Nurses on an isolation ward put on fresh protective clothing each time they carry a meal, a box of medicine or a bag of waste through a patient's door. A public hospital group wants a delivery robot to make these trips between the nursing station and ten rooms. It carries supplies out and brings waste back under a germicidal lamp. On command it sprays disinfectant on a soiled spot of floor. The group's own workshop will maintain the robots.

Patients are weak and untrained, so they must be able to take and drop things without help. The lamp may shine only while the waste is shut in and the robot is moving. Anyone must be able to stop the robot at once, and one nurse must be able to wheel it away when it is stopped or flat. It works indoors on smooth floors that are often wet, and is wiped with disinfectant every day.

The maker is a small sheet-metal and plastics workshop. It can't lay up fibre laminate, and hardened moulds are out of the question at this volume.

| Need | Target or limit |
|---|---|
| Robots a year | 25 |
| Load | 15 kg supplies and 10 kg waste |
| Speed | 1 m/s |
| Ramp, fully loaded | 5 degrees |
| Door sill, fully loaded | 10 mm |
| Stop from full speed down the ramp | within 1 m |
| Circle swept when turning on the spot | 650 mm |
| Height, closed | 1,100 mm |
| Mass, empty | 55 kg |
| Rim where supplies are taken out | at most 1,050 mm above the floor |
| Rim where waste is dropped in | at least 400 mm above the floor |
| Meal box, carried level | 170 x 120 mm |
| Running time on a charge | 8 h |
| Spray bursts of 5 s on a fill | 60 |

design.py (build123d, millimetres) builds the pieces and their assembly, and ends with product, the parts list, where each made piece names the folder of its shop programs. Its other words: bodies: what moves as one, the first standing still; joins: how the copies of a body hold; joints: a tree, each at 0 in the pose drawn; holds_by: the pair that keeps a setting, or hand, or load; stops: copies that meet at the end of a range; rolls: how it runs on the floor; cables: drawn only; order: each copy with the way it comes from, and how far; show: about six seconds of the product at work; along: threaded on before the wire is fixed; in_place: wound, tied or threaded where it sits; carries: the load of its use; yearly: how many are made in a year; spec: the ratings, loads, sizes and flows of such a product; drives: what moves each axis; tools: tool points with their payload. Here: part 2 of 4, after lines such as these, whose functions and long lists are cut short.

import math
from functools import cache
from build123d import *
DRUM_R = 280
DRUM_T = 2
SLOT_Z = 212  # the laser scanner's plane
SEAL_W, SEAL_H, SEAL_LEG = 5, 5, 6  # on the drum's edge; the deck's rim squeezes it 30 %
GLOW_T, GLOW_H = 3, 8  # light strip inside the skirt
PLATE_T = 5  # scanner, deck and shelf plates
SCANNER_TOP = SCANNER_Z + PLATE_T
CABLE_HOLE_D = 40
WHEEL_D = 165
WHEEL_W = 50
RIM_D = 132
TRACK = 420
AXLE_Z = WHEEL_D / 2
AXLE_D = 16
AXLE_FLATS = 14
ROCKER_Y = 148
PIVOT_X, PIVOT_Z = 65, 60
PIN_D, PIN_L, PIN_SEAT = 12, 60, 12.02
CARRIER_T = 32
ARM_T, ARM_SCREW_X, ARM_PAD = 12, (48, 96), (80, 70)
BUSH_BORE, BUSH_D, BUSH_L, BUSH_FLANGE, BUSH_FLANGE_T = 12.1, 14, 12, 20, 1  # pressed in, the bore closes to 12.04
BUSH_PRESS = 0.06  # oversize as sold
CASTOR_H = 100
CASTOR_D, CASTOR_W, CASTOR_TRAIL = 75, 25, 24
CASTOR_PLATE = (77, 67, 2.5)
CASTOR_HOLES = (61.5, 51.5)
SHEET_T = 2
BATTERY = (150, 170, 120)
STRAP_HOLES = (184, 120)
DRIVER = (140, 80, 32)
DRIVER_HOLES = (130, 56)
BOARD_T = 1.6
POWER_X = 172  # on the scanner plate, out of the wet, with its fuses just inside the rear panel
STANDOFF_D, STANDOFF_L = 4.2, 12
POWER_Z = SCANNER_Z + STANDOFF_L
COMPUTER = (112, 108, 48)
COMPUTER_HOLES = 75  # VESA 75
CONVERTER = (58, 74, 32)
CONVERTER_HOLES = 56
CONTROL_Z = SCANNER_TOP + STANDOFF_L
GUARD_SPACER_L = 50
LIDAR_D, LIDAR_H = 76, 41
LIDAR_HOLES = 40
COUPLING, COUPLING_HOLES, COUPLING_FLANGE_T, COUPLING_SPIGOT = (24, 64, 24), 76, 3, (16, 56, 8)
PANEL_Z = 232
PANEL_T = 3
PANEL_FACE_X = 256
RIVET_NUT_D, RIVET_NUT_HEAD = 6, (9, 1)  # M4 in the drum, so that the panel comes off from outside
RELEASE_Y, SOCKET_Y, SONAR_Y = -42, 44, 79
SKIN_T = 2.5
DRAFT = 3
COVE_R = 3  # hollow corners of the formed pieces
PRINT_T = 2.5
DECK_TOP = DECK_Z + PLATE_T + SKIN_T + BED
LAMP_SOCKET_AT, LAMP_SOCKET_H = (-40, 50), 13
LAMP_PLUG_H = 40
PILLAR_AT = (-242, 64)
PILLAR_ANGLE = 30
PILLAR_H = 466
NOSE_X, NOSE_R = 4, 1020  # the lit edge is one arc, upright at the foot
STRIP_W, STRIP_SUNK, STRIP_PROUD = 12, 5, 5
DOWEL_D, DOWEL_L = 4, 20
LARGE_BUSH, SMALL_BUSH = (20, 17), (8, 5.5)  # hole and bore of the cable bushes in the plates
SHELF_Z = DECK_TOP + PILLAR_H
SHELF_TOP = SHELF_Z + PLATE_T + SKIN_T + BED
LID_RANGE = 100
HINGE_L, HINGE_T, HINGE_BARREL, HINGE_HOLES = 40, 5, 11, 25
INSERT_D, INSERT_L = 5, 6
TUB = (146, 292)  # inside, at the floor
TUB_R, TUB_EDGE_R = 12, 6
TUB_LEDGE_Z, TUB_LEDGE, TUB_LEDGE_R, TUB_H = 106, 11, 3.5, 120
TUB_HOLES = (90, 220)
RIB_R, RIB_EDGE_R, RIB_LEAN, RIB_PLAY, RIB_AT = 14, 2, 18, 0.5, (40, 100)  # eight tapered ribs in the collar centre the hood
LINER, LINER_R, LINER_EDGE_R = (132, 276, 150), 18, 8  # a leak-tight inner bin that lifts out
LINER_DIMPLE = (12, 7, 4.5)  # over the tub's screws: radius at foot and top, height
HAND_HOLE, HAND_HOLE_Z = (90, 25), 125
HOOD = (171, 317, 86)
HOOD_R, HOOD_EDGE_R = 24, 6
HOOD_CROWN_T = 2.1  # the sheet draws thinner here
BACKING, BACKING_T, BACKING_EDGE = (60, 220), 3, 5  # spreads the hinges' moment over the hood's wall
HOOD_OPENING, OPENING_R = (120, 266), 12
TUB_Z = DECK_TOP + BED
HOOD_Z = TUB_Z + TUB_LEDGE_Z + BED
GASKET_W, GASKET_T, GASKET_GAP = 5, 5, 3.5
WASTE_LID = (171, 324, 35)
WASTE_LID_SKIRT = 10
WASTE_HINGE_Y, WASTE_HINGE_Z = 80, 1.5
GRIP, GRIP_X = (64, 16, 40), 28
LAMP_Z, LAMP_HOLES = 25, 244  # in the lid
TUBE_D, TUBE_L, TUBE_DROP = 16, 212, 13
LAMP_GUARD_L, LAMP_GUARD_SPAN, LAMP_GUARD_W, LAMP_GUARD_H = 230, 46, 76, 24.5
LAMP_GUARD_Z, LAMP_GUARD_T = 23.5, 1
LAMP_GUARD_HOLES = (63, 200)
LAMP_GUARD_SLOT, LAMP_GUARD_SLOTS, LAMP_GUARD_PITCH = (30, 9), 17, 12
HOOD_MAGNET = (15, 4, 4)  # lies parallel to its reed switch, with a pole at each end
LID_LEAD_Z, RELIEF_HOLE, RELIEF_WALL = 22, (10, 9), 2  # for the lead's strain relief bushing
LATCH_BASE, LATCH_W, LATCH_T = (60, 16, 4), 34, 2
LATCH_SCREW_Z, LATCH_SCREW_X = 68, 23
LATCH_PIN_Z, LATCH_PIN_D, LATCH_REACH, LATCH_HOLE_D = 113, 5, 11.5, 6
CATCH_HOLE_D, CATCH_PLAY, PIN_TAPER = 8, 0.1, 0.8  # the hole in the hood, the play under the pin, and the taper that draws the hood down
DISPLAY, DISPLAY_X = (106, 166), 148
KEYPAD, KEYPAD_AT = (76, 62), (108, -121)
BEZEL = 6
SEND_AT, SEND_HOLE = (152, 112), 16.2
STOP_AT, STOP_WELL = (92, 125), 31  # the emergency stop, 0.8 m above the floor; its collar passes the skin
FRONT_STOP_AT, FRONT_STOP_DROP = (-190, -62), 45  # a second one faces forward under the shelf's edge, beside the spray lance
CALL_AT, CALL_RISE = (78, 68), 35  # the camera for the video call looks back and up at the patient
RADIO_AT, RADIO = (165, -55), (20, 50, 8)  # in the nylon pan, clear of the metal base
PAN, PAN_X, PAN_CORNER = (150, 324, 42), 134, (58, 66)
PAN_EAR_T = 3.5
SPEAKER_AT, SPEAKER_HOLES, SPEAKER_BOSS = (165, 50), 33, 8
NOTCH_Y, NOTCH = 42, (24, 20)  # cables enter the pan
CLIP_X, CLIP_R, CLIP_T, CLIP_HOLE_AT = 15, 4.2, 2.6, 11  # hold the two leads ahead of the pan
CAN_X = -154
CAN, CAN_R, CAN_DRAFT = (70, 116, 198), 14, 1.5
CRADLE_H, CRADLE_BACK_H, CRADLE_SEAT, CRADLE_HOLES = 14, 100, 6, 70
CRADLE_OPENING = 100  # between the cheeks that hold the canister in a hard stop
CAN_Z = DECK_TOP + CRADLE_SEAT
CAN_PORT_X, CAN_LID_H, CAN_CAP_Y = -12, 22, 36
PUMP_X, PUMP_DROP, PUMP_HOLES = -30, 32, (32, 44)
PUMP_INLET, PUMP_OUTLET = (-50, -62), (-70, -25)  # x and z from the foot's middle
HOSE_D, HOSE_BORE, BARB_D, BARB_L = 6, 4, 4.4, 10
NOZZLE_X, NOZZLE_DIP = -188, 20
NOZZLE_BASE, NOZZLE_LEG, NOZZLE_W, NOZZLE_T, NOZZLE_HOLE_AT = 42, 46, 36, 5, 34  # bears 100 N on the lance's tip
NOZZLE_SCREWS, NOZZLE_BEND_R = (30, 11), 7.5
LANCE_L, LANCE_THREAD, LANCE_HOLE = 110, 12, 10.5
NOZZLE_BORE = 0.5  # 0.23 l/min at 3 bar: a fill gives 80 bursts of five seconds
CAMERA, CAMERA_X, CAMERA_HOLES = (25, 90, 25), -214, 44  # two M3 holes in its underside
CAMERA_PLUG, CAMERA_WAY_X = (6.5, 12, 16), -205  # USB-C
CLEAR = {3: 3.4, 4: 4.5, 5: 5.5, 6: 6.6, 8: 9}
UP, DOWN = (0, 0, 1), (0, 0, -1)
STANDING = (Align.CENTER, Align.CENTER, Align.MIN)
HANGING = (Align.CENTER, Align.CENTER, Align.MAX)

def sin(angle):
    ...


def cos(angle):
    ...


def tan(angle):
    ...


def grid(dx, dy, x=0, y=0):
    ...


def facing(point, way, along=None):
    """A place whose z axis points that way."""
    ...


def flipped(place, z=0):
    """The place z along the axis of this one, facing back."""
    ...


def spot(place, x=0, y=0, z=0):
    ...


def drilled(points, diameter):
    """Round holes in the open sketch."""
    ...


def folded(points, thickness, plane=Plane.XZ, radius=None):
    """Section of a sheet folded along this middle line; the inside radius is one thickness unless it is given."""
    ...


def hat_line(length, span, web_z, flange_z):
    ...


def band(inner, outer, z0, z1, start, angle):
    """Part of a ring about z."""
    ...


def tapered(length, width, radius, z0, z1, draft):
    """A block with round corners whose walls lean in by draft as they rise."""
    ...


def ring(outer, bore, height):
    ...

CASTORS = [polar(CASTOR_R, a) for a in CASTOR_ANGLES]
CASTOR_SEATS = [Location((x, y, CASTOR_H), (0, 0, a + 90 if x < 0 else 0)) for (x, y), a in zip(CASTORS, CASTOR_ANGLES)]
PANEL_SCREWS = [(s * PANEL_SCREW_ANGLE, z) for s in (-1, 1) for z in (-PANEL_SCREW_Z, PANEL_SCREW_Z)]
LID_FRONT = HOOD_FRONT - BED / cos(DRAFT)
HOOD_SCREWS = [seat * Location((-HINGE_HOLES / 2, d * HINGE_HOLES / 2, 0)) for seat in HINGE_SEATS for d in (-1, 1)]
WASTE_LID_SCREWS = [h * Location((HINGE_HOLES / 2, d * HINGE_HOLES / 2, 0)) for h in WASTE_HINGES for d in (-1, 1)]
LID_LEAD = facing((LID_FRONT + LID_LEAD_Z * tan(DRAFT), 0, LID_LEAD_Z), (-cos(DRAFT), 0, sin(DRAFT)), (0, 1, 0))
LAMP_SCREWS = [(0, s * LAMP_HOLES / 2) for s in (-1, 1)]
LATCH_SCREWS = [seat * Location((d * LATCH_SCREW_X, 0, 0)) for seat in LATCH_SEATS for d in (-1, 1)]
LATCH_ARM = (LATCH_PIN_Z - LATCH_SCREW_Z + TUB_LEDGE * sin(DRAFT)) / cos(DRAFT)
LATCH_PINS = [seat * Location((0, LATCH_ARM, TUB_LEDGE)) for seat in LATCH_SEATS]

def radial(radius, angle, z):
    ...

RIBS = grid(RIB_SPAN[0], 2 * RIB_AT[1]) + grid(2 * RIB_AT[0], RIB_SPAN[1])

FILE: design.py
def tub_solid(grow, skirt=0):
    """The room inside the tub, grown by grow: a flaring well, a ledge for the hood, and a collar with its ribs."""
    floor, ledge = SKIN_T - grow, TUB_LEDGE_Z - grow
    low = grow / cos(DRAFT) - grow * tan(DRAFT)
    high = low + TUB_LEDGE + (ledge - floor) * tan(DRAFT)
    with BuildPart() as solid:
        add(tapered(TUB[0] + 2 * low, TUB[1] + 2 * low, TUB_R + low, floor, ledge, -DRAFT))
        add(tapered(TUB[0] + 2 * high, TUB[1] + 2 * high, TUB_R + high, ledge, TUB_H + skirt, -DRAFT))
        fillet(solid.faces().sort_by(Axis.Z)[0].edges(), TUB_EDGE_R + grow)
        step = solid.faces().filter_by(Plane.XY).sort_by(Axis.Z)[1]
        fillet(step.inner_wires()[0].edges(), COVE_R + SKIN_T - grow)
        step = solid.faces().filter_by(Plane.XY).sort_by(Axis.Z)[1]
        fillet(step.outer_wire().edges(), TUB_LEDGE_R + grow)
        foot, height = RIB_R - grow / cos(RIB_LEAN) + (grow + 1) * tan(RIB_LEAN), TUB_H - ledge + 4
        with Locations(*[(x, y, ledge - 1) for x, y in RIBS]):
            Cone(foot, foot - height * tan(RIB_LEAN), height, align=STANDING, mode=Mode.SUBTRACT)
        ribs = [face for face in solid.faces(Select.LAST) if min(math.dist(rib, tuple(face.center())[:2]) for rib in RIBS) < RIB_R + 1]
        fillet([edge for rib in ribs for edge in rib.edges() if edge.center().Z < TUB_H + skirt - 0.01], RIB_EDGE_R + grow)
    return solid.part


def make_waste_tub():
    with BuildPart() as tub:
        add(tub_solid(SKIN_T))
        add(tub_solid(0), mode=Mode.SUBTRACT)
        with Locations(*grid(*TUB_HOLES)):
            Hole(CLEAR[5] / 2)
        with Locations(*LATCH_SCREWS):
            Cylinder(CLEAR[4] / 2, 10, mode=Mode.SUBTRACT)
        with Locations(*LATCH_PINS):
            Cylinder(LATCH_HOLE_D / 2, 10, mode=Mode.SUBTRACT)
    return tub.part


def liner_solid(inset, skirt=0):
    """The inner bin as a solid, drawn in by inset; four dimples in its floor sit over the tub's screws."""
    low, (foot, top, rise) = inset / cos(DRAFT) - inset * tan(DRAFT), LINER_DIMPLE
    wider = inset * tan(math.degrees(math.atan2(rise, foot - top)) / 2)
    with BuildPart() as solid:
        add(tapered(LINER[0] - 2 * low, LINER[1] - 2 * low, LINER_R - low, inset, LINER[2] + skirt, -DRAFT))
        fillet(solid.faces().sort_by(Axis.Z)[0].edges(), LINER_EDGE_R - inset)
        with Locations(*[(x, y, inset) for x, y in grid(*TUB_HOLES)]):
            Cone(foot + wider, top + wider, rise, align=STANDING, mode=Mode.SUBTRACT)
    return solid.part


def make_waste_liner():
    with BuildPart() as liner:
        add(liner_solid(0))
        add(liner_solid(SKIN_T), mode=Mode.SUBTRACT)
        with BuildSketch(Plane.XZ):
            with Locations((0, HAND_HOLE_Z)):
                SlotOverall(*HAND_HOLE)
        extrude(amount=LINER[1], both=True, mode=Mode.SUBTRACT)
    return liner.part


def hood_solid(inset, skirt=0):
    low = inset - skirt * tan(DRAFT)
    with BuildPart() as solid:
        add(tapered(HOOD[0] - 2 * low, HOOD[1] - 2 * low, HOOD_R - low, -skirt, HOOD[2] - inset * HOOD_CROWN_T / SKIN_T, DRAFT))
        fillet(solid.faces().sort_by(Axis.Z)[-1].edges(), HOOD_EDGE_R - inset)
    return solid.part


HOOD_HINGE_HOLES = [Location((0, 0, HOOD[2])) * place for place in HOOD_SCREWS]
HOOD_LATCH_HOLES = [Location((0, 0, (CATCH_HOLE_D - LATCH_PIN_D) / 2 - CATCH_PLAY + TUB_Z - HOOD_Z)) * place for place in LATCH_PINS]


def make_waste_hood():
    with BuildPart() as hood:
        add(hood_solid(0))
        add(hood_solid(SKIN_T), mode=Mode.SUBTRACT)
        with BuildSketch(Plane.XY.offset(HOOD[2])):
            RectangleRounded(*HOOD_OPENING, OPENING_R)
        extrude(amount=-2 * SKIN_T, mode=Mode.SUBTRACT)
        with Locations(*HOOD_HINGE_HOLES):
            Cylinder(CLEAR[4] / 2, 10, mode=Mode.SUBTRACT)
        with Locations(*HOOD_LATCH_HOLES):
            Cylinder(CATCH_HOLE_D / 2, 24, mode=Mode.SUBTRACT)
    return hood.part


def make_hinge_backing():
    """x runs up the wall from the line of the screws."""
    with BuildPart() as backing:
        with BuildSketch():
            with Locations((BACKING_EDGE - BACKING[0] / 2, 0)):
                RectangleRounded(*BACKING, 4)
            drilled([(0, s * WASTE_HINGE_Y + d * HINGE_HOLES / 2) for s in (-1, 1) for d in (-1, 1)], CLEAR[4])
        extrude(amount=BACKING_T)
    return backing.part


def make_lid_gasket():
    with BuildPart() as gasket:
        with BuildSketch():
            RectangleRounded(HOOD_OPENING[0] + 2 + 2 * GASKET_W, HOOD_OPENING[1] + 2 + 2 * GASKET_W, OPENING_R + 1 + GASKET_W)
            RectangleRounded(HOOD_OPENING[0] + 2, HOOD_OPENING[1] + 2, OPENING_R + 1, mode=Mode.SUBTRACT)
        extrude(amount=GASKET_T)
    return gasket.part


def make_waste_lid():
    """A hollow lid that houses the lamp; z counts from the hood's top, and its front wall carries on the hood's."""
    middle = Location((LID_FRONT + WASTE_LID[0] / 2, 0, 0))
    ceiling, land = WASTE_LID[2] - PRINT_T, GASKET_GAP + PRINT_T

    def body(inset, z0, z1):
        lean = inset + z0 * tan(DRAFT)
        return middle * tapered(WASTE_LID[0] - 2 * lean, WASTE_LID[1] - 2 * lean, HOOD_R - lean, z0, z1, DRAFT)

    with BuildPart() as lid:
        add(body(0, -WASTE_LID_SKIRT, WASTE_LID[2]))
        fillet(lid.faces().sort_by(Axis.Z)[-1].edges(), 4)
        for side in (-1, 1):  # a hollow finger grip at each end
            with BuildPart() as grip:
                with Locations((GRIP_X, side * (WASTE_LID[1] / 2 + GRIP[1] / 2 - 3), WASTE_LID[2] - 6)):
                    Box(GRIP[0], GRIP[1] + 2, GRIP[2], align=HANGING)
                fillet(grip.faces().sort_by(lambda f: side * f.center().Y)[-1].edges(), 7)
            with Locations((GRIP_X, side * (WASTE_LID[1] / 2 + GRIP[1] / 2 - 3.5), WASTE_LID[2] - 14)):
                Box(GRIP[0] - 14, GRIP[1] - 7, GRIP[2], align=HANGING, mode=Mode.SUBTRACT)
        add(body(PRINT_T, -2 * WASTE_LID_SKIRT, GASKET_GAP), mode=Mode.SUBTRACT)
        with Locations((LID_FRONT, 0, GASKET_GAP)):  # no skirt along the hinge
            Box(3 * HOOD_R, 2 * WASTE_LID[1], 2 * WASTE_LID_SKIRT, align=HANGING, mode=Mode.SUBTRACT)
        add(body(PRINT_T, land, ceiling), mode=Mode.SUBTRACT)
        with BuildSketch():
            RectangleRounded(*HOOD_OPENING, OPENING_R)
        extrude(amount=land + 1, mode=Mode.SUBTRACT)
        with Locations(*[(LID_FRONT + 2.2, place.position.Y, land - 1) for place in WASTE_LID_SCREWS]):  # ribs for the inserts
            Box(9, 11, ceiling - land + 2, align=(Align.MIN, Align.CENTER, Align.MIN))
        with Locations(*WASTE_LID_SCREWS):
            Cylinder(INSERT_D / 2, INSERT_L + 2, align=HANGING, mode=Mode.SUBTRACT)
        for points, z in ((LAMP_SCREWS, LAMP_Z), (grid(*LAMP_GUARD_HOLES), LAMP_GUARD_Z)):  # bosses for the lamp and its guard
            with BuildSketch(Plane.XY.offset(z)):
                with Locations(*points):
                    Circle(3.5)
                    Circle(1.1, mode=Mode.SUBTRACT)
            extrude(amount=ceiling - z)
        with BuildSketch(Plane(LID_LEAD)):
            Circle(RELIEF_HOLE[0] / 2)
            Rectangle(*RELIEF_HOLE, mode=Mode.INTERSECT)
        extrude(amount=2 * PRINT_T, both=True, mode=Mode.SUBTRACT)
        with Locations(LID_LEAD * Location((0, 0, -RELIEF_WALL))):  # thinned for the bushing's snap
            Cylinder(7, 2, align=HANGING, mode=Mode.SUBTRACT)
    return lid.part


LAMP_GUARD_LINE = hat_line(LAMP_GUARD_W, LAMP_GUARD_SPAN, LAMP_GUARD_T / 2, LAMP_GUARD_H - LAMP_GUARD_T / 2)


def make_lamp_guard():
    with BuildPart() as guard:
        extrude(folded(LAMP_GUARD_LINE, LAMP_GUARD_T), amount=LAMP_GUARD_L / 2, both=True)
        with BuildSketch():
            with GridLocations(0, LAMP_GUARD_PITCH, 1, LAMP_GUARD_SLOTS):
                SlotOverall(*LAMP_GUARD_SLOT)
        extrude(amount=LAMP_GUARD_T, mode=Mode.SUBTRACT)
        with Locations(*grid(*LAMP_GUARD_HOLES)):
            Hole(CLEAR[3] / 2)
    return guard.part


def make_latch():
    """A spring arm whose pin passes the tub's collar and catches the hood; the tab pulls it out."""
    out, top = TUB_LEDGE + 1.5, LATCH_ARM + 5
    arm = [(LATCH_BASE[1] / 2 - 2, LATCH_BASE[2] - LATCH_T / 2), (LATCH_BASE[1] / 2 + 5, LATCH_BASE[2] - LATCH_T / 2), (LATCH_ARM - 16, out), (top, out), (top + 2, out + 12)]
    with BuildPart() as latch:
        with BuildSketch():
            RectangleRounded(*LATCH_BASE[:2], 6)
            drilled([(s * LATCH_SCREW_X, 0) for s in (-1, 1)], CLEAR[4])
        extrude(amount=LATCH_BASE[2])
        extrude(folded(arm, LATCH_T, Plane.YZ), amount=LATCH_W / 2, both=True)
        with Locations((0, LATCH_ARM, out)):
            Cylinder(LATCH_PIN_D / 2, LATCH_REACH, align=HANGING)
        chamfer(latch.edges(Select.LAST).filter_by(GeomType.CIRCLE).sort_by(Axis.Z)[0], PIN_TAPER)
        with Locations(Location((0, LATCH_ARM + LATCH_PIN_D / 2, out - LATCH_REACH), (45, 0, 0))):  # lead-in for the hood's rim
            Box(8, 14, 6, mode=Mode.SUBTRACT)
    return latch.part


# ---- Spray
def make_canister_cradle():
    seat, lean = CRADLE_SEAT, CRADLE_SEAT * tan(CAN_DRAFT)

    def body(grow, z0, z1):
        wide = grow + z0 * tan(CAN_DRAFT) - lean
        return tapered(CAN[0] + 2 * wide, CAN[1] + 2 * wide, CAN_R + wide, z0, z1, -CAN_DRAFT)

    with BuildPart() as cradle:
        add(body(0.4 + PRINT_T, 0, CRADLE_BACK_H))
        with Locations((0, 0, CRADLE_H)):
            Box(CAN[0], CRADLE_OPENING, CRADLE_BACK_H, align=(Align.MAX, Align.CENTER, Align.MIN), mode=Mode.SUBTRACT)
        add(body(0.4, seat, CRADLE_BACK_H), mode=Mode.SUBTRACT)
        add(body(-8, PANEL_T, seat), mode=Mode.SUBTRACT)
        with Locations(*[(0, s * CRADLE_HOLES / 2) for s in (-1, 1)]):
            Hole(CLEAR[4] / 2)
    return cradle.part


NOZZLE_BEND = 90 - NOZZLE_DIP
NOZZLE_LINE = [(NOZZLE_BASE, -NOZZLE_T / 2), (0, -NOZZLE_T / 2), (NOZZLE_LEG * cos(NOZZLE_BEND), -NOZZLE_T / 2 - NOZZLE_LEG * sin(NOZZLE_BEND))]
LANCE_SEAT = facing((NOZZLE_HOLE_AT * cos(NOZZLE_BEND), 0, -NOZZLE_T / 2 - NOZZLE_HOLE_AT * sin(NOZZLE_BEND)), (-cos(NOZZLE_DIP), 0, -sin(NOZZLE_DIP)), (0, 1, 0))


def make_nozzle_bracket():
    with BuildPart() as bracket:
        extrude(folded(NOZZLE_LINE, NOZZLE_T, radius=NOZZLE_BEND_R), amount=NOZZLE_W / 2, both=True)
        with Locations(*[(NOZZLE_SCREWS[0], s * NOZZLE_SCREWS[1]) for s in (-1, 1)]):
            Hole(CLEAR[4] / 2)
        with Locations(LANCE_SEAT):
            Cylinder(LANCE_HOLE / 2, 2 * NOZZLE_T, mode=Mode.SUBTRACT)
    return bracket.part


# ---- Bought: hub motor. z is its axis and points outboard from the middle of the tread.
HUB_SHOULDER = ROCKER_Y + CARRIER_T / 2 - TRACK / 2
HUB_END = HUB_SHOULDER - CARRIER_T - 2
FERRULE = (18, -37)  # where the brake's release cable enters the collar, from above
HUB_BEARING = (17, 35, 10)  # 6003-2RS
HUB_BEARING_Z = (-24, 12)
STACK_Z, STACK_H = -12, 24
BACK_IRON_BORE, BACK_IRON_Z = 122, (-22, 21)  # the steel rim that carries the magnets and returns their flux
WEB_Z = (-5, -1)


def make_hub_axle():
    with BuildPart() as axle:
        with BuildSketch(Plane.XY.offset(HUB_END)):
            Circle(AXLE_D / 2)
            Rectangle(AXLE_D, AXLE_FLATS, mode=Mode.INTERSECT)
        extrude(amount=HUB_SHOULDER - HUB_END)
        with BuildSketch(Plane.XZ):  # collar, bearing seats and the web that carries the stator
            seat, inner, outer = HUB_BEARING[0] / 2, HUB_BEARING_Z[0], HUB_BEARING_Z[1]
            Polygon((0, HUB_SHOULDER), (11, HUB_SHOULDER), (11, inner), (seat, inner), (seat, inner + 10), (11, inner + 10), (11, WEB_Z[0]), (42, WEB_Z[0]), (42, WEB_Z[1]),
                    (11, WEB_Z[1]), (11, outer), (seat, outer), (seat, outer + 9.5), (0, outer + 9.5), align=None)
        revolve(axis=Axis.Z)
        with Locations(facing((0, 0, FERRULE[1]), (0, 1, 0))):
            Cylinder(4, FERRULE[0], align=STANDING)
        with Locations((0, 0, HUB_END)):  # the leads leave through the axle
            Cylinder(4.5, -HUB_END - 6, align=STANDING, mode=Mode.SUBTRACT)
    return axle.part


def make_hub_stator():
    with BuildPart() as stator:
        with BuildSketch(Plane.XY.offset(STACK_Z)):
            Circle(57)
            with PolarLocations(53, 27):
                Rectangle(12, 4, mode=Mode.SUBTRACT)
            Circle(42, mode=Mode.SUBTRACT)
        extrude(amount=STACK_H)
    return stator.part


def make_hub_winding():
    with BuildPart() as winding:
        with Locations((0, 0, STACK_Z - 6), (0, 0, STACK_Z + STACK_H)):
            add(ring(110, 92, 6))
        with BuildSketch(Plane.XY.offset(STACK_Z)):
            with PolarLocations(51, 27):
                Rectangle(7, 3.6)
        extrude(amount=STACK_H)
    return winding.part


def make_hub_brake():
    return ring(76, 24, 12)


def make_hub_encoder():
    with BuildPart() as encoder:
        add(ring(70, 26, 1.6))
        with PolarLocations(27, 4):  # encoder head and three Hall sensors
            Box(6, 6, 3, align=HANGING)
    return encoder.part


def make_hub_rotor():
    with BuildPart() as rotor:
        with BuildSketch(Plane.XZ):  # outer wall, brake face and bearing housing
            rim, side = RIM_D / 2, WHEEL_W / 2
            Polygon((0, 22), (17.5, 22), (17.5, 11.5), (38, 11.5), (38, 14), (22, 14), (22, BACK_IRON_Z[1]), (rim, BACK_IRON_Z[1]), (rim, side - 2), (rim - 2, side), (0, side), align=None)
        revolve(axis=Axis.Z)
    return rotor.part


def make_hub_back_iron():
    return ring(RIM_D, BACK_IRON_BORE, BACK_IRON_Z[1] - BACK_IRON_Z[0])


def make_hub_magnets():
    with BuildPart() as magnets:
        with BuildSketch(Plane.XY.offset(STACK_Z)):
            Circle(BACK_IRON_BORE / 2)
            Circle(57.6, mode=Mode.SUBTRACT)
            with PolarLocations(58, 30):
                Rectangle(4, 1, mode=Mode.SUBTRACT)
        extrude(amount=STACK_H)
    return magnets.part


def make_hub_cover():
    with BuildPart() as cover:
        with BuildSketch(Plane.XZ):  # with the shaft seal, the bearing housing and the encoder's pole ring
            rim, side = RIM_D / 2, WHEEL_W / 2
            Polygon((11.1, -28), (22, -28), (25, -side), (rim, -side), (rim, -22), (30, -22), (30, -11), (24, -11), (24, -14), (17.5, -14), (17.5, -24), (15, -24), (15, -25), (11.1, -25), align=None)
        revolve(axis=Axis.Z)
        with Locations((0, 0, -WHEEL_W / 2)):
            with PolarLocations(62, 6):  # screw heads
                Cylinder(3, 2, align=HANGING)
    return cover.part


def make_hub_bearing():
    return ring(HUB_BEARING[1], HUB_BEARING[0] + 0.04, HUB_BEARING[2])


def make_tyre():
    with BuildPart() as tyre:
        with BuildSketch(Plane.XZ) as section:
            with Locations(((WHEEL_D + RIM_D) / 4, 0)):
                Rectangle((WHEEL_D - RIM_D) / 2, WHEEL_W)
            fillet(section.vertices().group_by(Axis.X)[-1], 10)
            with Locations((WHEEL_D / 2, -8), (WHEEL_D / 2, 8)):
                Rectangle(4, 2.5, mode=Mode.SUBTRACT)
        revolve(axis=Axis.Z)
    return tyre.part


# ---- Bought: castor. The plate's top is z = 0 and the wheel trails at -x.
FORK_TOP, FORK_W, FORK_T = -11.5, 32, 2.5
CASTOR_AXLE = Location((-CASTOR_TRAIL, 0, CASTOR_D / 2 - CASTOR_H), (90, 0, 0))


def make_castor_plate():
    with BuildPart() as plate:
        with BuildSketch():
            RectangleRounded(*CASTOR_PLATE[:2], 6)
            drilled(grid(*CASTOR_HOLES), 8.2)
        extrude(amount=-CASTOR_PLATE[2])
        with BuildSketch(Plane.XZ):  # upper ball race and king pin
            under = FORK_TOP - FORK_T - 0.2
            Polygon((0, -1), (0, under - 2.4), (5, under - 2.4), (7.4, under), (5, under), (5, -6.8), (23, -6.8), (18, -CASTOR_PLATE[2]), (18, -1), align=None)
        revolve(axis=Axis.Z)
    return plate.part


def make_castor_fork():
    with BuildPart() as fork:
        with BuildSketch(Plane.YZ):  # a crown and two legs
            with Locations((0, FORK_TOP - CASTOR_H)):
                RectangleRounded(FORK_W + 2 * FORK_T, 2 * CASTOR_H, 2.5 * FORK_T)
                RectangleRounded(FORK_W, 2 * CASTOR_H - 2 * FORK_T, 1.5 * FORK_T, mode=Mode.SUBTRACT)
        extrude(amount=CASTOR_D, both=True)
        with BuildSketch(Plane.XZ) as side:
            axle = CASTOR_D / 2 - CASTOR_H
            Polygon((25, FORK_TOP), (-25, FORK_TOP), (-25, FORK_TOP - 9), (-CASTOR_TRAIL - 14, axle - 11), (-CASTOR_TRAIL + 3, axle - 11), (25, FORK_TOP - 9), align=None)
            fillet(side.vertices().group_by(Axis.Y)[0], 7)
        extrude(amount=CASTOR_D, both=True, mode=Mode.INTERSECT)
        with Locations((0, 0, FORK_TOP)):  # lower ball race
            Cone(25, 23, 4.6, align=STANDING)
            Cylinder(5.1, 20, mode=Mode.SUBTRACT)
        with Locations(CASTOR_AXLE):
            Cylinder(4, FORK_W + 2 * FORK_T + 12)
        for way in (-1, 1):  # bolt head and nut
            with BuildSketch(Plane(CASTOR_AXLE).offset(way * (FORK_W / 2 + FORK_T))):
                RegularPolygon(6.5, 6, major_radius=False)
            extrude(amount=way * 5)
    return fork.part


def make_castor_wheel():
    with BuildPart() as wheel:
        with Locations(CASTOR_AXLE):
            Cylinder(CASTOR_D / 2, CASTOR_W)
        fillet(wheel.edges().filter_by(GeomType.CIRCLE), 4)
        with Locations(*[CASTOR_AXLE * Location((0, 0, s * CASTOR_W / 2)) for s in (-1, 1)]):
            Cylinder(CASTOR_D / 3, 15, mode=Mode.SUBTRACT)
        with Locations(CASTOR_AXLE):
            Cylinder(9, FORK_W - 0.4)
            Cylinder(4.1, 2 * FORK_W, mode=Mode.SUBTRACT)
    return wheel.part


def make_bush():
    with BuildPart() as bush:
        Cylinder((BUSH_D + BUSH_PRESS) / 2, BUSH_L - BUSH_FLANGE_T, align=HANGING)
        chamfer(bush.edges().filter_by(GeomType.CIRCLE).sort_by(Axis.Z)[0], 0.5)
        Cylinder(BUSH_FLANGE / 2, BUSH_FLANGE_T, align=STANDING)
        Hole(BUSH_BORE / 2)
    return bush.part


# ---- Bought: electrics in the base
def make_battery():
    with BuildPart() as pack:
        Box(*BATTERY, align=STANDING)
        fillet(pack.edges(), 4)
        with Locations((BATTERY[0] / 2, 12, BATTERY[2] - 25)):  # XT60 outlet
            Box(16, 16, 9)
        with Locations((BATTERY[0] / 2, -22, BATTERY[2] - 25)):  # XT30 charging inlet
            Box(12, 11, 6)
    return pack.part


DRIVER_PLUGS = {"left motor": (48, -24), "right motor": (48, 24), "left encoder": (30, -24), "right encoder": (30, 24), "supply": (12, -24), "link": (12, 24)}


def make_motor_driver():
    with BuildPart() as driver:
        with BuildSketch():
            RectangleRounded(*DRIVER[:2], 4)
            drilled(grid(*DRIVER_HOLES), CLEAR[4])
        extrude(amount=SHEET_T)
        Box(DRIVER[0] - 22, DRIVER[1], DRIVER[2], align=STANDING)
        with Locations((-28, 0, DRIVER[2])):  # cooling fins
            with GridLocations(0, 10, 1, 7):
                Box(62, 6, 16, mode=Mode.SUBTRACT)
        with Locations(*[(x, y, DRIVER[2]) for x, y in DRIVER_PLUGS.values()]):  # keyed plugs
            Box(11, 24, 8, align=STANDING)
    return driver.part


COMPUTER_PLUGS = {"supply": ((1, 0), 34), "display": ((1, 0), 12), "control": ((1, 0), -34), "camera": ((-1, 0), 34), "driver": ((-1, 0), 8), "lidar": ((-1, 0), -34)}


def make_computer():
    with BuildPart() as case:
        with BuildSketch():
            RectangleRounded(*COMPUTER[:2], 10)
        extrude(amount=COMPUTER[2])
        chamfer(case.faces().sort_by(Axis.Z)[-1].edges(), 1.5)
        with BuildSketch(Plane.XY.offset(COMPUTER[2])):  # fan grille
            for radius in (14, 22, 30)[::-1]:
                Circle(radius)
                Circle(radius - 4, mode=Mode.SUBTRACT)
        extrude(amount=-3, mode=Mode.SUBTRACT)
        with Locations(*[(way[0] * COMPUTER[0] / 2, y, COMPUTER[2] - 12) for way, y in COMPUTER_PLUGS.values()]):
            Box(12, 14, 7)
        with Locations(*grid(COMPUTER_HOLES, COMPUTER_HOLES)):
            Cylinder(2, 8, align=STANDING, mode=Mode.SUBTRACT)
    return case.part


def make_converter():
    with BuildPart() as case:
        Box(*CONVERTER, align=STANDING)
        with Locations((0, 0, CONVERTER[2])):
            with GridLocations(7, 0, 8, 1):
                Box(4, CONVERTER[1], 14, mode=Mode.SUBTRACT)
        with Locations(*[(0, s * CONVERTER_HOLES / 2) for s in (-1, 1)]):
            Cylinder(2, 8, align=STANDING, mode=Mode.SUBTRACT)
    return case.part


def make_laser_scanner():
    with BuildPart() as scanner:
        Cylinder(LIDAR_D / 2, LIDAR_H, align=STANDING)
        fillet(scanner.edges().filter_by(GeomType.CIRCLE).sort_by(Axis.Z)[-1], 3)
        with Locations((0, 0, SLOT_Z - SCANNER_TOP - 6)):  # optical window
            add(ring(LIDAR_D + 2, LIDAR_D - 6, 12), mode=Mode.SUBTRACT)
        with Locations((LIDAR_D / 2, 0, 10)):
            Box(10, 14, 8)
        with Locations(*grid(LIDAR_HOLES, LIDAR_HOLES)):
            Cylinder(1.5, 7, align=STANDING, mode=Mode.SUBTRACT)
    return scanner.part


def grommet(hole, bore, panel):
    with BuildPart() as rubber:
        with Locations((0, 0, 1), (0, 0, -panel - 1)):
            Cylinder(hole / 2 + min(hole / 5, 3), 2)
        Cylinder(hole / 2, panel, align=HANGING)
        Hole(bore / 2)
    return rubber.part


def make_plate_grommet():
    return grommet(CABLE_HOLE_D, CABLE_HOLE_D - 6, PLATE_T)


def make_strain_relief():
    with BuildPart() as bushing:
        Cylinder(RELIEF_HOLE[0] / 2 - 0.1, RELIEF_WALL + 0.1, align=HANGING)
        with Locations((0, 0, -RELIEF_WALL - 0.1)):  # snaps behind the wall
            Cone(4.1, 5.5, 6.3, align=HANGING)
        Box(2 * RELIEF_HOLE[0], RELIEF_HOLE[1] - 0.2, 30, mode=Mode.INTERSECT)
        with BuildSketch():
            Circle(6.5)
            Rectangle(13, 11.4, mode=Mode.INTERSECT)
        extrude(amount=5.6)
        Hole(2.5)
    return bushing.part


def make_cable_clip():
    with BuildPart() as clip:
        with BuildSketch(Plane.XZ):
            Rectangle(CLIP_HOLE_AT + 5, CLIP_T, align=Align.MIN)
            with Locations((0, CLIP_R)):
                Circle(CLIP_R)
                Circle(3, mode=Mode.SUBTRACT)
        extrude(amount=5, both=True)
        with Locations((CLIP_HOLE_AT, 0)):
            Hole(2.2)
    return clip.part


def cable_bush(hole, bore):
    with BuildPart() as bush:
        Cylinder(hole / 2, PLATE_T, align=HANGING)
        Cylinder(hole / 2 + 1, 1.5, align=STANDING)
        Hole(bore / 2)
    return bush.part


def make_large_cable_bush():
    return cable_bush(*LARGE_BUSH)


def make_small_cable_bush():
    return cable_bush(*SMALL_BUSH)


def make_cable_gland():
    with BuildPart() as gland:
        Cylinder(6, 8, align=HANGING)
        with BuildSketch():
            RegularPolygon(7.5, 6, major_radius=False)
        extrude(amount=3)
        Cylinder(7.5, 19, align=STANDING)
        fillet(gland.edges().filter_by(GeomType.CIRCLE).sort_by(Axis.Z)[-1], 3)
        Hole(2.6)
    return gland.part


def make_deck_seal():
    with BuildPart() as seal:
        with BuildSketch(Plane.XZ):
            inner, wall = DRUM_R - SEAL_W, DRUM_R - DRUM_T
            Polygon((inner, -SEAL_LEG), (wall, -SEAL_LEG), (wall, 0), (DRUM_R, 0), (DRUM_R, SEAL_H), (inner, SEAL_H), align=None)
        revolve(axis=Axis.Z)
    return seal.part


def make_deck_socket():
    with BuildPart() as socket:
        with BuildSketch():
            RectangleRounded(COUPLING[0], COUPLING_HOLES + 12, 4)
            drilled([(0, s * COUPLING_HOLES / 2) for s in (-1, 1)], CLEAR[4])
        extrude(amount=COUPLING_FLANGE_T)
        Box(*COUPLING, align=STANDING)
        with Locations((0, 0, COUPLING[2])):
            Box(*COUPLING_SPIGOT, align=HANGING, mode=Mode.SUBTRACT)
    return socket.part


def make_deck_plug():
    with BuildPart() as plug:
        Box(*COUPLING, align=STANDING)
        chamfer(plug.faces().sort_by(Axis.Z)[-1].edges(), 2)
        Box(*COUPLING_SPIGOT, align=HANGING)
    return plug.part


def make_lamp_socket():
    with BuildPart() as socket:
        Cylinder(8, 12, align=HANGING)
        with BuildSketch():
            RegularPolygon(9.5, 6, major_radius=False)
        extrude(amount=4)
        Cylinder(7.5, LAMP_SOCKET_H, align=STANDING)
        with Locations((0, 0, LAMP_SOCKET_H)):
            Cylinder(6, 9, align=HANGING, mode=Mode.SUBTRACT)
    return socket.part


def make_lamp_plug():
    with BuildPart() as plug:
        with BuildSketch(Plane.XZ):  # thread, knurled ring, body and bend guard
            Polygon((0, -8), (6, -8), (6, 0), (7.5, 0), (7.5, 10), (6.5, 10), (6.5, 28), (3.5, LAMP_PLUG_H), (0, LAMP_PLUG_H), align=None)
        revolve(axis=Axis.Z)
    return plug.part


def make_skirt_light():
    return band(DRUM_R - DRUM_T - GLOW_T, DRUM_R - DRUM_T, 0, GLOW_H, 2, 356)


# ---- Bought: panel devices. The panel's front is z = 0.
BARREL_D, BARREL_L, SPIGOT = 22, 13, (8, 6)  # the contact blocks push into the barrel from behind
ROTARY_BLOCK = (34, 34, 30)
BLOCK_BACK = -BARREL_L - ROTARY_BLOCK[2]
RELEASE_SWITCH = (10, 6, 20)  # microswitch on the brake release's cam


def device_barrel():
    with BuildPart() as barrel:
        Cylinder(BARREL_D / 2, BARREL_L, align=HANGING)
        with Locations((0, 0, -BARREL_L)):
            Cylinder(*SPIGOT, align=STANDING, mode=Mode.SUBTRACT)
    return barrel.part


def make_stop_body():
    with BuildPart() as body:
        Cylinder(29.5 / 2, 11, align=STANDING)
        fillet(body.edges().filter_by(GeomType.CIRCLE).sort_by(Axis.Z)[-1], 1.2)
        add(device_barrel())
        with Locations((0, 0, 11)):
            Cylinder(9.15, 5.8, align=HANGING, mode=Mode.SUBTRACT)
    return body.part


def make_stop_head():
    with BuildPart() as head:
        with Locations((0, 0, 20)):
            Cylinder(20, 19, align=STANDING)
        fillet(head.edges().filter_by(GeomType.CIRCLE).sort_by(Axis.Z)[-1], 9.5)
        with Locations((0, 0, 10.2)):
            Cylinder(9, 12, align=STANDING)
    return head.part


def make_stop_contacts():
    with BuildPart() as contacts:
        with Locations((0, 0, -BARREL_L)):
            Cylinder(*SPIGOT, align=STANDING)
            Box(29.5, 29.5, 6, align=HANGING)
            with GridLocations(10, 0, 2, 1):
                Box(9.7, 38, 24, align=HANGING)
    return contacts.part


def rotary_body():
    with BuildPart() as body:
        Cylinder(15, 6, align=STANDING)
        add(device_barrel())
        with Locations((0, 0, 6)):
            Cylinder(4.05, 8, align=HANGING, mode=Mode.SUBTRACT)
            with Locations((11, -4), (-4, 11)):  # stops for the knob
                Cylinder(1.5, 3, align=STANDING)
    return body.part


def make_isolator_body():
    return rotary_body()


def make_release_body():
    return rotary_body()


def make_isolator_knob():
    with BuildPart() as knob:
        Cylinder(4, 8)
        with Locations((0, 0, 4)):
            Cylinder(4, 2.2, align=STANDING)
        with Locations((0, 0, 6.1)):
            Cylinder(8, 14, align=STANDING)
            Box(14, 5, 14, align=(Align.MIN, Align.CENTER, Align.MIN))
    return knob.part


def make_release_knob():
    with BuildPart() as knob:
        add(make_isolator_knob())
        with BuildSketch(Plane.XY.offset(10)):  # wings
            SlotOverall(38, 7)
        extrude(amount=11)
    return knob.part


def rotary_block():
    with BuildPart() as contacts:
        with Locations((0, 0, -BARREL_L)):
            Box(*ROTARY_BLOCK, align=HANGING)
            fillet(contacts.edges().filter_by(Axis.Z), 4)
            Cylinder(*SPIGOT, align=STANDING)
        with Locations((-9, 0, BLOCK_BACK), (9, 0, BLOCK_BACK)):  # terminals or ferrules
            Cylinder(3.5, 5, align=HANGING)
    return contacts.part


def make_isolator_contacts():
    return rotary_block()


def make_release_cam():
    with BuildPart() as cam:
        add(rotary_block())
        with Locations((0, ROTARY_BLOCK[1] / 2, BLOCK_BACK)):
            Box(*RELEASE_SWITCH, align=(Align.CENTER, Align.MIN, Align.MIN))
    return cam.part


def make_charging_socket():
    with BuildPart() as socket:
        Cylinder(8, 11.5, align=STANDING)
        Cylinder(9.5, 2.5, align=HANGING)
        Cylinder(8, 7.5, align=HANGING)
        with Locations((0, 0, 1)):
            Cylinder(6.6, 11, align=STANDING, mode=Mode.SUBTRACT)
        with Locations((0, 0, -12)):
            with PolarLocations(3.8, 3):
                Cylinder(1, 21.5, align=STANDING)
    return socket.part


def make_socket_cap():
    with BuildPart() as cap:
        Cylinder(10, 8, align=STANDING)
        Cylinder(7.9, 6, align=STANDING, mode=Mode.SUBTRACT)
    return cap.part


def barrel_sensor(head, length):
    with BuildPart() as sensor:
        Cylinder(11.5, head, align=STANDING)
        fillet(sensor.edges().filter_by(GeomType.CIRCLE).sort_by(Axis.Z)[-1], min(head / 2, 6))
        Cylinder(9, length, align=HANGING)
    return sensor.part


def make_ultrasonic_sensor():
    return barrel_sensor(3, 24)


def make_proximity_sensor():
    return barrel_sensor(56, 12)


def make_send_body():
    with BuildPart() as body:
        Cylinder(9, 2, align=STANDING)
        chamfer(body.edges().filter_by(GeomType.CIRCLE).sort_by(Axis.Z)[-1], 0.8)
        Cylinder(8, 15, align=HANGING)
        Cylinder(7, 26, align=HANGING)
        with Locations((0, 0, -3)):
            Cylinder(6.1, 9, align=STANDING, mode=Mode.SUBTRACT)
    return body.part


def make_send_button():
    with BuildPart() as button:
        with Locations((0, 0, -0.5)):
            Cylinder(6, 2.8, align=STANDING)
    return button.part


DISPLAY_PLUG, KEYPAD_PLUG = (-38, NOTCH_Y), (-10, 16)
FLANGE_T = 2.5  # of loudspeaker and lamp

def let_in(size, depth, plug):
    """A device with a thin bezel on the panel and its body through the window."""
    with BuildPart() as device:
        with BuildSketch():
            RectangleRounded(*size, 6)
        extrude(amount=3)
        chamfer(device.faces().sort_by(Axis.Z)[-1].edges(), 1)
        with BuildSketch():
            RectangleRounded(size[0] - 2 * BEZEL, size[1] - 2 * BEZEL, 4)
        extrude(amount=-depth)
        with Locations(plug):
            Box(14, 14, 24, align=HANGING)
    return device.part


def make_touch_display():
    with BuildPart() as display:
        add(let_in(DISPLAY, 14, DISPLAY_PLUG))
        with Locations((2, 0, 3)):  # screen
            Box(DISPLAY[0] - 20, DISPLAY[1] - 12, 0.8, mode=Mode.SUBTRACT)
    return display.part


def make_call_camera():
    with BuildPart() as camera:
        Cylinder(11, 17, align=STANDING)
        fillet(camera.edges().filter_by(GeomType.CIRCLE).sort_by(Axis.Z)[-1], 3)
        lens = facing((4, 0, 10), (cos(CALL_RISE), 0, sin(CALL_RISE)))
        split(bisect_by=Plane(lens), keep=Keep.BOTTOM)
        with Locations(lens):
            Cylinder(4, 1, align=HANGING, mode=Mode.SUBTRACT)
        Cylinder(8, 15, align=HANGING)
    return camera.part


def make_radio():
    with BuildPart() as radio:
        with BuildSketch():
            RectangleRounded(*RADIO[:2], 3)
        extrude(amount=RADIO[2])
    return radio.part


def make_room_keypad():
    with BuildPart() as keypad:
        add(let_in(KEYPAD, 12, KEYPAD_PLUG))
        with BuildSketch(Plane.XY.offset(3)):  # ten rooms, home and spray
            with GridLocations(17, 17, 4, 3):
                RectangleRounded(13, 13, 3)
        extrude(amount=1.5)
    return keypad.part


def make_loudspeaker():
    with BuildPart() as speaker:
        with BuildSketch():
            RectangleRounded(41, 41, 4)
            drilled(grid(SPEAKER_HOLES, SPEAKER_HOLES), CLEAR[3])
        extrude(amount=FLANGE_T)
        Cone(18, 12, 10, align=STANDING)
        Cylinder(12, 17, align=STANDING)
        Cone(17, 6, 6, align=STANDING, mode=Mode.SUBTRACT)
    return speaker.part


def make_depth_camera():
    with BuildPart() as camera:
        with BuildSketch(Plane.YZ):
            with Locations((0, CAMERA[2] / 2)):
                RectangleRounded(CAMERA[1], CAMERA[2], 11)
        extrude(amount=CAMERA[0] / 2, both=True)
        with BuildSketch(Plane.YZ.offset(-CAMERA[0] / 2)):  # lenses and projector
            with Locations(*[(y, CAMERA[2] / 2) for y in (-28, 0, 28)]):
                Circle(7)
        extrude(amount=2, mode=Mode.SUBTRACT)
        with Locations(*[(0, s * CAMERA_HOLES / 2) for s in (-1, 1)]):
            Cylinder(1.5, 7, align=STANDING, mode=Mode.SUBTRACT)
        extrude(usb_c(), amount=7, mode=Mode.SUBTRACT)
    return camera.part


def usb_c():
    with BuildSketch() as shell:
        SlotOverall(8.3, 2.5, rotation=90)
    return shell.sketch


def make_camera_plug():
    with BuildPart() as plug:
        with BuildSketch():
            RectangleRounded(*CAMERA_PLUG[:2], 2.5)
        extrude(amount=-CAMERA_PLUG[2])
        extrude(usb_c(), amount=6.5)
    return plug.part


def make_pillar_light():
    sweep_angle = math.degrees(math.asin((PILLAR_H - 3) / (NOSE_R + STRIP_PROUD)))
    centre = NOSE_X + NOSE_R
    with BuildPart() as strip:
        with BuildSketch(Plane.XZ) as section:
            with Locations((NOSE_X + (STRIP_SUNK - STRIP_PROUD) / 2, 0)):
                Rectangle(STRIP_SUNK + STRIP_PROUD, STRIP_W - 0.1)
            fillet(section.vertices().group_by(Axis.X)[0], 4)
        revolve(axis=Axis((centre, 0, 0), DOWN), revolution_arc=sweep_angle)
    return strip.part


# ---- Bought: friction hinge with a stop. Open flat on z = 0, pin along y, fixed leaf at -x.
HINGE_AXIS = Location((0, 0, HINGE_BARREL / 2), (90, 0, 0))
HINGE_SPLIT = 5


def hinge_leaf(side, y0, y1):
    inner = HINGE_BARREL / 2 + 0.3
    with BuildPart() as leaf:
        with Locations((side * (HINGE_L / 2 + inner) / 2, 0, 0)):
            Box(HINGE_L / 2 - inner, HINGE_L, HINGE_T, align=STANDING)
        fillet(leaf.edges().filter_by(Axis.Z).sort_by(lambda e: side * e.center().X)[-2:], 3)
        with Locations((side * (inner + 1) / 2, (y0 + y1) / 2, 0)):
            Box(inner - 1, y1 - y0, HINGE_T, align=STANDING)
        with Locations(Location((0, (y0 + y1) / 2, 0)) * HINGE_AXIS):
            Cylinder(HINGE_BARREL / 2, y1 - y0)
        with Locations(*[(side * HINGE_HOLES / 2, s * HINGE_HOLES / 2, HINGE_T) for s in (-1, 1)]):
            CounterSinkHole(4.3 / 2, SUNK_HEADS[4][0] / 2, counter_sink_angle=90)
    return leaf.part


def make_hinge_fixed_leaf():
    with BuildPart() as leaf:
        add(hinge_leaf(-1, -HINGE_L / 2, HINGE_SPLIT))
        with Locations(HINGE_AXIS):
            Cylinder(2.5, HINGE_L - 1)
        with BuildSketch(Plane.XZ):  # the lug that the other leaf meets when the lid is open
            with Locations(Location((0, HINGE_BARREL / 2), LID_RANGE)):
                with Locations((0, HINGE_T - HINGE_BARREL / 2)):
                    Rectangle(9.5, 4.5, align=(Align.MIN, Align.MIN))
        extrude(amount=HINGE_SPLIT, both=True)
    return leaf.part


def make_hinge_moving_leaf():
    with BuildPart() as leaf:
        add(hinge_leaf(1, HINGE_SPLIT + 0.2, HINGE_L / 2))
        with Locations(HINGE_AXIS):
            Cylinder(2.52, HINGE_L, mode=Mode.SUBTRACT)
    return leaf.part


# ---- Bought: lamp
def make_lamp_fitting():
    with BuildPart() as fitting:
        with BuildSketch():  # reflector
            RectangleRounded(38, LAMP_HOLES + 12, 3)
            drilled(LAMP_SCREWS, CLEAR[3])
        extrude(amount=-FLANGE_T)
        Box(30, 110, 7, align=STANDING)  # ballast
        with Locations(*[(0, s * (TUBE_L / 2 + 3), 0) for s in (-1, 1)]):  # G5 holders
            Box(18, 6, TUBE_DROP + 9, align=HANGING)
        with Locations((0, 0, -TUBE_DROP)):
            add(make_uv_tube(), mode=Mode.SUBTRACT)
    return fitting.part


def make_uv_tube():
    with BuildPart() as tube:
        Cylinder(TUBE_D / 2, TUBE_L, rotation=(90, 0, 0))
        with GridLocations(4.75, 0, 2, 1):  # G5 pins
            Cylinder(1.2, TUBE_L + 10, rotation=(90, 0, 0))
    return tube.part


def reed_switch():
    with BuildPart() as switch:
        Box(9, 28, 7, align=STANDING)
    return switch.part


def make_lid_switch():
    return reed_switch()


def make_hood_switch():
    return reed_switch()


def make_hood_magnet():
    with BuildPart() as magnet:
        Box(*HOOD_MAGNET, align=STANDING)
    return magnet.part


def make_lid_magnet():
    with BuildPart() as magnet:
        Cylinder(3, 3, align=STANDING)
    return magnet.part


# ---- Bought: disinfectant canister, pump and lance
CAN_FLARE = CAN[2] * tan(CAN_DRAFT)
CAN_RIM = (CAN[0] + 2 * CAN_FLARE, CAN[1] + 2 * CAN_FLARE, CAN_R + CAN_FLARE)
BAIL_PINS = [facing((0, s * 21.5, 5), (0, -s, 0)) for s in (-1, 1)]


def make_canister():
    with BuildPart() as can:
        add(tapered(*CAN[:2], CAN_R, 0, CAN[2], -CAN_DRAFT))
        fillet(can.faces().sort_by(Axis.Z)[0].edges(), 3)
        add(tapered(CAN[0] - 3, CAN[1] - 3, CAN_R - 1.5, 2.5, CAN[2], -CAN_DRAFT), mode=Mode.SUBTRACT)
    return can.part


def make_canister_band():
    with BuildPart() as clamp:
        with BuildSketch():
            RectangleRounded(CAN_RIM[0] + 4, CAN_RIM[1] + 4, CAN_RIM[2] + 2)
            RectangleRounded(*CAN_RIM, mode=Mode.SUBTRACT)
        extrude(amount=4, both=True)
    return clamp.part


def make_canister_lid():
    with BuildPart() as lid:
        with BuildSketch():
            RectangleRounded(*CAN_RIM)
        extrude(amount=CAN_LID_H)
        fillet(lid.faces().sort_by(Axis.Z)[-1].edges(), 12)
        with BuildSketch():
            RectangleRounded(CAN_RIM[0] - 10, CAN_RIM[1] - 10, CAN_RIM[2] - 5)
        extrude(amount=CAN_LID_H - 4, mode=Mode.SUBTRACT)
        with Locations((0, CAN_CAP_Y, CAN_LID_H - 3)):  # filler neck
            Cylinder(16, 12, align=STANDING)
            Cylinder(13, 30, mode=Mode.SUBTRACT)
        with Locations((CAN_PORT_X, 0, CAN_LID_H)):  # barb and dip tube
            Cylinder(BARB_D / 2, BARB_L, align=STANDING)
            Cylinder(3, CAN[2] + CAN_LID_H - 8, align=HANGING)
        with Locations((CAN_PORT_X, 0, 6 - CAN[2])):  # strainer
            Cylinder(7, 16, align=STANDING)
            Hole(1.4)
    return lid.part


def make_canister_cap():
    with BuildPart() as cap:
        Cylinder(20, 11, align=STANDING)
        fillet(cap.edges().filter_by(GeomType.CIRCLE).sort_by(Axis.Z)[-1], 2)
        Cylinder(16, 8, align=STANDING, mode=Mode.SUBTRACT)
        Hole(0.5)  # vent
        with Locations(*BAIL_PINS):
            Cylinder(1.2, 5, align=STANDING, mode=Mode.SUBTRACT)
    return cap.part


def make_canister_bail():
    with BuildPart() as bail:
        with BuildLine(Plane.YZ):
            FilletPolyline((-21.5, 3), (-21.5, 30), (21.5, 30), (21.5, 3), radius=20)
        with BuildSketch(Plane.XY.offset(3)):
            with Locations((0, -21.5)):
                Circle(1.5)
        sweep()
        with Locations(*BAIL_PINS):
            Cylinder(1.2, 5, align=STANDING)
    return bail.part


def make_level_sensor():
    with BuildPart() as sensor:
        Box(26, 20, 7, align=STANDING)
        fillet(sensor.edges().filter_by(Axis.Z), 4)
    return sensor.part


PUMP_PORTS = [facing((PUMP_INLET[0], 0, PUMP_INLET[1]), (-1, 0, -1)), facing((PUMP_OUTLET[0], 0, PUMP_OUTLET[1]), (-1, 0, 0))]


def make_pump():
    with BuildPart() as pump:
        with BuildSketch():
            RectangleRounded(PUMP_HOLES[0] + 12, PUMP_HOLES[1] + 12, 5)
            drilled(grid(*PUMP_HOLES), CLEAR[4])
        extrude(amount=-PAN_EAR_T)
        Box(PUMP_HOLES[0] + 8, 20, PUMP_DROP, align=HANGING)
        with Locations(facing((-28, 0, -PUMP_DROP), (1, 0, 0))):
            Cylinder(16, 58, align=STANDING)  # motor
            Cylinder(22, 40, align=HANGING)  # head
        with Locations(*PUMP_PORTS):
            Cylinder(4.5, 16, align=HANGING)
            Cylinder(BARB_D / 2, BARB_L, align=STANDING)
            Cylinder(1.4, 46, mode=Mode.SUBTRACT)
        with Locations(facing((-32, 0, -PUMP_DROP), (1, 0, 0))):  # pumping chamber
            Cylinder(17, 24, align=HANGING, mode=Mode.SUBTRACT)
    return pump.part


def make_spray_lance():
    with BuildPart() as lance:
        with BuildSketch(Plane.XZ):  # barb, thread, tube, check valve and nozzle
            tail = -LANCE_THREAD - BARB_L
            Polygon((1.4, tail), (BARB_D / 2, tail), (BARB_D / 2, -LANCE_THREAD), (5, -LANCE_THREAD), (5, LANCE_L - 42), (8, LANCE_L - 39), (8, LANCE_L - 8),
                    (4, LANCE_L), (NOZZLE_BORE / 2, LANCE_L), (NOZZLE_BORE / 2, LANCE_L - 3), (1.4, LANCE_L - 5), align=None)
        revolve(axis=Axis.Z)
        with BuildSketch():
            RegularPolygon(7, 6, major_radius=False)
            Circle(4, mode=Mode.SUBTRACT)
        extrude(amount=5)
    return lance.part


def hose(points, radius):
    """A hose in the robot's middle plane, through these x, z points."""
    with BuildPart() as tube:
        with BuildLine(Plane.XZ) as path:
            FilletPolyline(*points, radius=radius)
        with BuildSketch(Plane(origin=path.line @ 0, z_dir=path.line % 0)):
            Circle(HOSE_D / 2)
            Circle(HOSE_BORE / 2, mode=Mode.SUBTRACT)
        sweep()
    return tube.part


def make_hose_clip():
    with BuildPart() as clip:
        with BuildSketch():
            Circle(HOSE_D / 2 + 0.6)
            with Locations((-2, HOSE_D / 2 + 1.5), (2, HOSE_D / 2 + 1.5)):  # ears for the pliers
                Rectangle(0.6, 5)
            Circle(HOSE_D / 2, mode=Mode.SUBTRACT)
        extrude(amount=BARB_L / 4, both=True)
    return clip.part


def make_suction_hose():
    x, z = PUMP_X + PUMP_INLET[0] - CAN_X - CAN_PORT_X, SHELF_Z + PUMP_INLET[1] - CAN_Z - CAN[2] - CAN_LID_H
    return hose([(0, 0), (0, z - x), (x, z)], 60)


def make_spray_hose():
    x, _, z = spot(Location((NOZZLE_X - PUMP_X - PUMP_OUTLET[0], 0, -PUMP_OUTLET[1])) * LANCE_SEAT, z=NOZZLE_T / 2 - LANCE_THREAD)
    return hose([(0, 0), (x - z / tan(NOZZLE_DIP), 0), (x, z)], 25)


# ---- Bought: fasteners. Screws in tapped metal go in with medium threadlocker; through-bolts have lock nuts.
# Heads by thread size: diameter, height, key.
CAP_HEADS = {6: (10, 6, 5)}
BUTTON_HEADS = {3: (5.7, 1.65, 2), 4: (7.6, 2.2, 2.5), 5: (9.5, 2.75, 3), 6: (10.5, 3.3, 4), 8: (14, 4.4, 5)}
SUNK_HEADS = {4: (8.96, 2.48, 2.5), 5: (11.2, 3.1, 3)}
LOCK_NUTS = {4: (7, 3.2, 5), 5: (8, 4.7, 6.2), 8: (13, 6.8, 9.2)}  # across flats, hexagon's height, whole height


def socket_screw(size, length, head, top, key):
    with BuildPart() as screw:
        add(head)
        Cylinder(size / 2, length, align=HANGING)
        with BuildSketch(Plane.XY.offset(top)):
            RegularPolygon(key / 2, 6, major_radius=False)
        extrude(amount=-0.45 * key, mode=Mode.SUBTRACT)
    return screw.part


@cache
def make_cap_screw(size, length):
    across, height, key = CAP_HEADS[size]
    return socket_screw(size, length, Cylinder(across / 2, height, align=STANDING), height, key)


@cache
def make_button_screw(size, length):
    across, height, key = BUTTON_HEADS[size]
    with BuildPart() as head:
        with BuildSketch(Plane.XZ):
            with BuildLine():
                Polyline((0.65 * key, height), (0, height), (0, 0), (across / 2, 0), (across / 2, 0.15 * height))
                RadiusArc((across / 2, 0.15 * height), (0.65 * key, height), -0.6 * across)
            make_face()
        revolve(axis=Axis.Z)
    return socket_screw(size, length, head.part, height, key)


@cache
def make_sunk_screw(size, length):
    across, height, key = SUNK_HEADS[size]
    return socket_screw(size, length, Cone(size / 2, across / 2, height, align=HANGING), 0, key)


def make_tapping_screw(length):
    with BuildPart() as screw:
        Cylinder(2.75, 2.4, align=STANDING)
        fillet(screw.edges().filter_by(GeomType.CIRCLE).sort_by(Axis.Z)[-1], 1)
        Cylinder(1.45, length - 2.3, align=HANGING)
        with Locations((0, 0, 2.3 - length)):
            Cone(0.3, 1.45, 2.3, align=HANGING)
        with Locations((0, 0, 2.4)):
            Box(3, 0.7, 2, mode=Mode.SUBTRACT)
            Box(0.7, 3, 2, mode=Mode.SUBTRACT)
    return screw.part


@cache
def make_nut(size, flats, height, whole=0):
    with BuildPart() as nut:
        with BuildSketch():
            RegularPolygon(flats / 2, 6, major_radius=False)
        extrude(amount=height)
        if whole:
            Cylinder(0.47 * flats, whole, align=STANDING)
        Hole(size / 2)
    return nut.part


@cache
def make_washer(outer, bore, thickness):
    return ring(outer, bore, thickness)


RIVET_NUT_THREAD = (-3.2, -7.7)


def make_rivet_nut():
    """As set: its neck has folded to a collar behind the sheet."""
    with BuildPart() as nut:
        Cylinder(RIVET_NUT_HEAD[0] / 2, RIVET_NUT_HEAD[1], align=STANDING)
        Cylinder(RIVET_NUT_D / 2 - 0.05, -RIVET_NUT_THREAD[1], align=HANGING)
        with Locations((0, 0, -DRUM_T - 0.03)):
            Cylinder(4, 1, align=HANGING)
        Hole(2)
        with Locations((0, 0, RIVET_NUT_THREAD[0])):
            Cylinder(2.35, 5, align=STANDING, mode=Mode.SUBTRACT)
    return nut.part


def make_standoff():
    return ring(STANDOFF_D, 3, STANDOFF_L)


def make_guard_spacer():
    with BuildPart() as spacer:
        with BuildSketch():
            RegularPolygon(2.75, 6, major_radius=False)
        extrude(amount=GUARD_SPACER_L)
        Cylinder(1.5, 6, align=HANGING)
        with Locations((0, 0, GUARD_SPACER_L)):
            Cylinder(1.5, 6, align=HANGING, mode=Mode.SUBTRACT)
    return spacer.part


def make_knob():
    with BuildPart() as knob:
        with BuildSketch():
            Circle(8)
            with PolarLocations(8.6, 10):
                Circle(1.4, mode=Mode.SUBTRACT)
        extrude(amount=16)
        Cylinder(2.5, 12, align=HANGING)
    return knob.part


def make_dowel():
    with BuildPart() as pin:
        Cylinder(DOWEL_D / 2, DOWEL_L, align=STANDING)
        chamfer(pin.edges().filter_by(GeomType.CIRCLE), 0.4)
    return pin.part


def make_pivot_pin():
    with BuildPart() as pin:
        Cylinder(PIN_D / 2, PIN_L, align=STANDING)
        chamfer(pin.edges().filter_by(GeomType.CIRCLE), 1.2)
    return pin.part


def make_set_screw():
    with BuildPart() as screw:
        Cylinder(2.5, 12, align=HANGING)
        chamfer(screw.edges().filter_by(GeomType.CIRCLE).sort_by(Axis.Z)[0], 0.6)
        with BuildSketch():
            RegularPolygon(1.25, 6, major_radius=False)
        extrude(amount=-3, mode=Mode.SUBTRACT)
    return screw.part


def make_insert():
    with BuildPart() as insert:
        Cylinder(INSERT_D / 2, INSERT_L, align=HANGING)
        Hole(2)
    return insert.part


# ---- Where things stand in the robot
def above(points, z):
    return [Location((x, y, z)) for x, y in points]


def below(points, z):
    return [flipped(place) for place in above(points, z)]


def on_panel(y):
    return facing((PANEL_FACE_X, y, PANEL_Z), (1, 0, 0), (0, 1, 0))


SIDES = {"left": -1, "right": 1}
CORNERS = ("rear right", "front right", "front left", "rear left")
REAR_CASTORS = (4, 1)  # on the left and the right rocker
HUBS = [facing((0, s * TRACK / 2, AXLE_Z), (0, s, 0), (-s, 0, 0)) for s in (-1, 1)]
CARRIERS = [Location((0, s * ROCKER_Y, 0), (90, 0, 0)) for s in (-1, 1)]
PIVOTS = [carrier * Location((PIVOT_X, PIVOT_Z, 0)) for carrier in CARRIERS]
BUSHES = [place * Location((0, 0, CARRIER_T / 2)) for pivot in PIVOTS for place in (pivot, flipped(pivot))]
ARMS = [Location((0, s * ROCKER_Y, CASTOR_H + ARM_T / 2), (90 - 90 * s, 0, 0)) for s in (-1, 1)]
CAP_Z = AXLE_Z + AXLE_FLATS / 2
CASTOR_BOLTS = [seat * Location((x, y, 0)) for seat in CASTOR_SEATS for x, y in grid(*CASTOR_HOLES)]
FRONT_BOLTS, REAR_BOLTS = CASTOR_BOLTS[4:12], CASTOR_BOLTS[12:] + CASTOR_BOLTS[:4]
TRAILING = [Location((x, y, CASTOR_H), (0, 0, 180)) for x, y in CASTORS]
STRAPS = [(0, s * STRAP_HOLES[1] / 2) for s in (-1, 1)]
GUARD_Z = CONTROL_Z + BOARD_T + GUARD_SPACER_L
PANEL_BOLTS = [radial(DRUM_R, a, PANEL_Z + z) for a, z in PANEL_SCREWS]
ISOLATOR, RELEASE, SOCKET = on_panel(0), on_panel(RELEASE_Y), on_panel(SOCKET_Y) * Location((0, 0, -PANEL_T))
POWER = Location((POWER_X, 0, POWER_Z), (0, 0, -90))
SONARS = [on_panel(s * SONAR_Y) for s in (-1, 1)]
PILLARS = [facing((PILLAR_AT[0], s * PILLAR_AT[1], DECK_TOP), (s * sin(PILLAR_ANGLE), -cos(PILLAR_ANGLE), 0), (cos(PILLAR_ANGLE), s * sin(PILLAR_ANGLE), 0)) for s in (-1, 1)]
PAN_FLOOR = SHELF_Z - PAN[2] + PRINT_T
SPEAKER_Z = PAN_FLOOR + SPEAKER_BOSS
SEND, CALL, STOP = Location((*SEND_AT, SHELF_TOP)), Location((*CALL_AT, SHELF_TOP)), Location((*STOP_AT, SHELF_Z + PLATE_T))
FRONT_STOP = facing((*FRONT_STOP_AT, SHELF_Z - FRONT_STOP_DROP), (-1, 0, 0), UP)
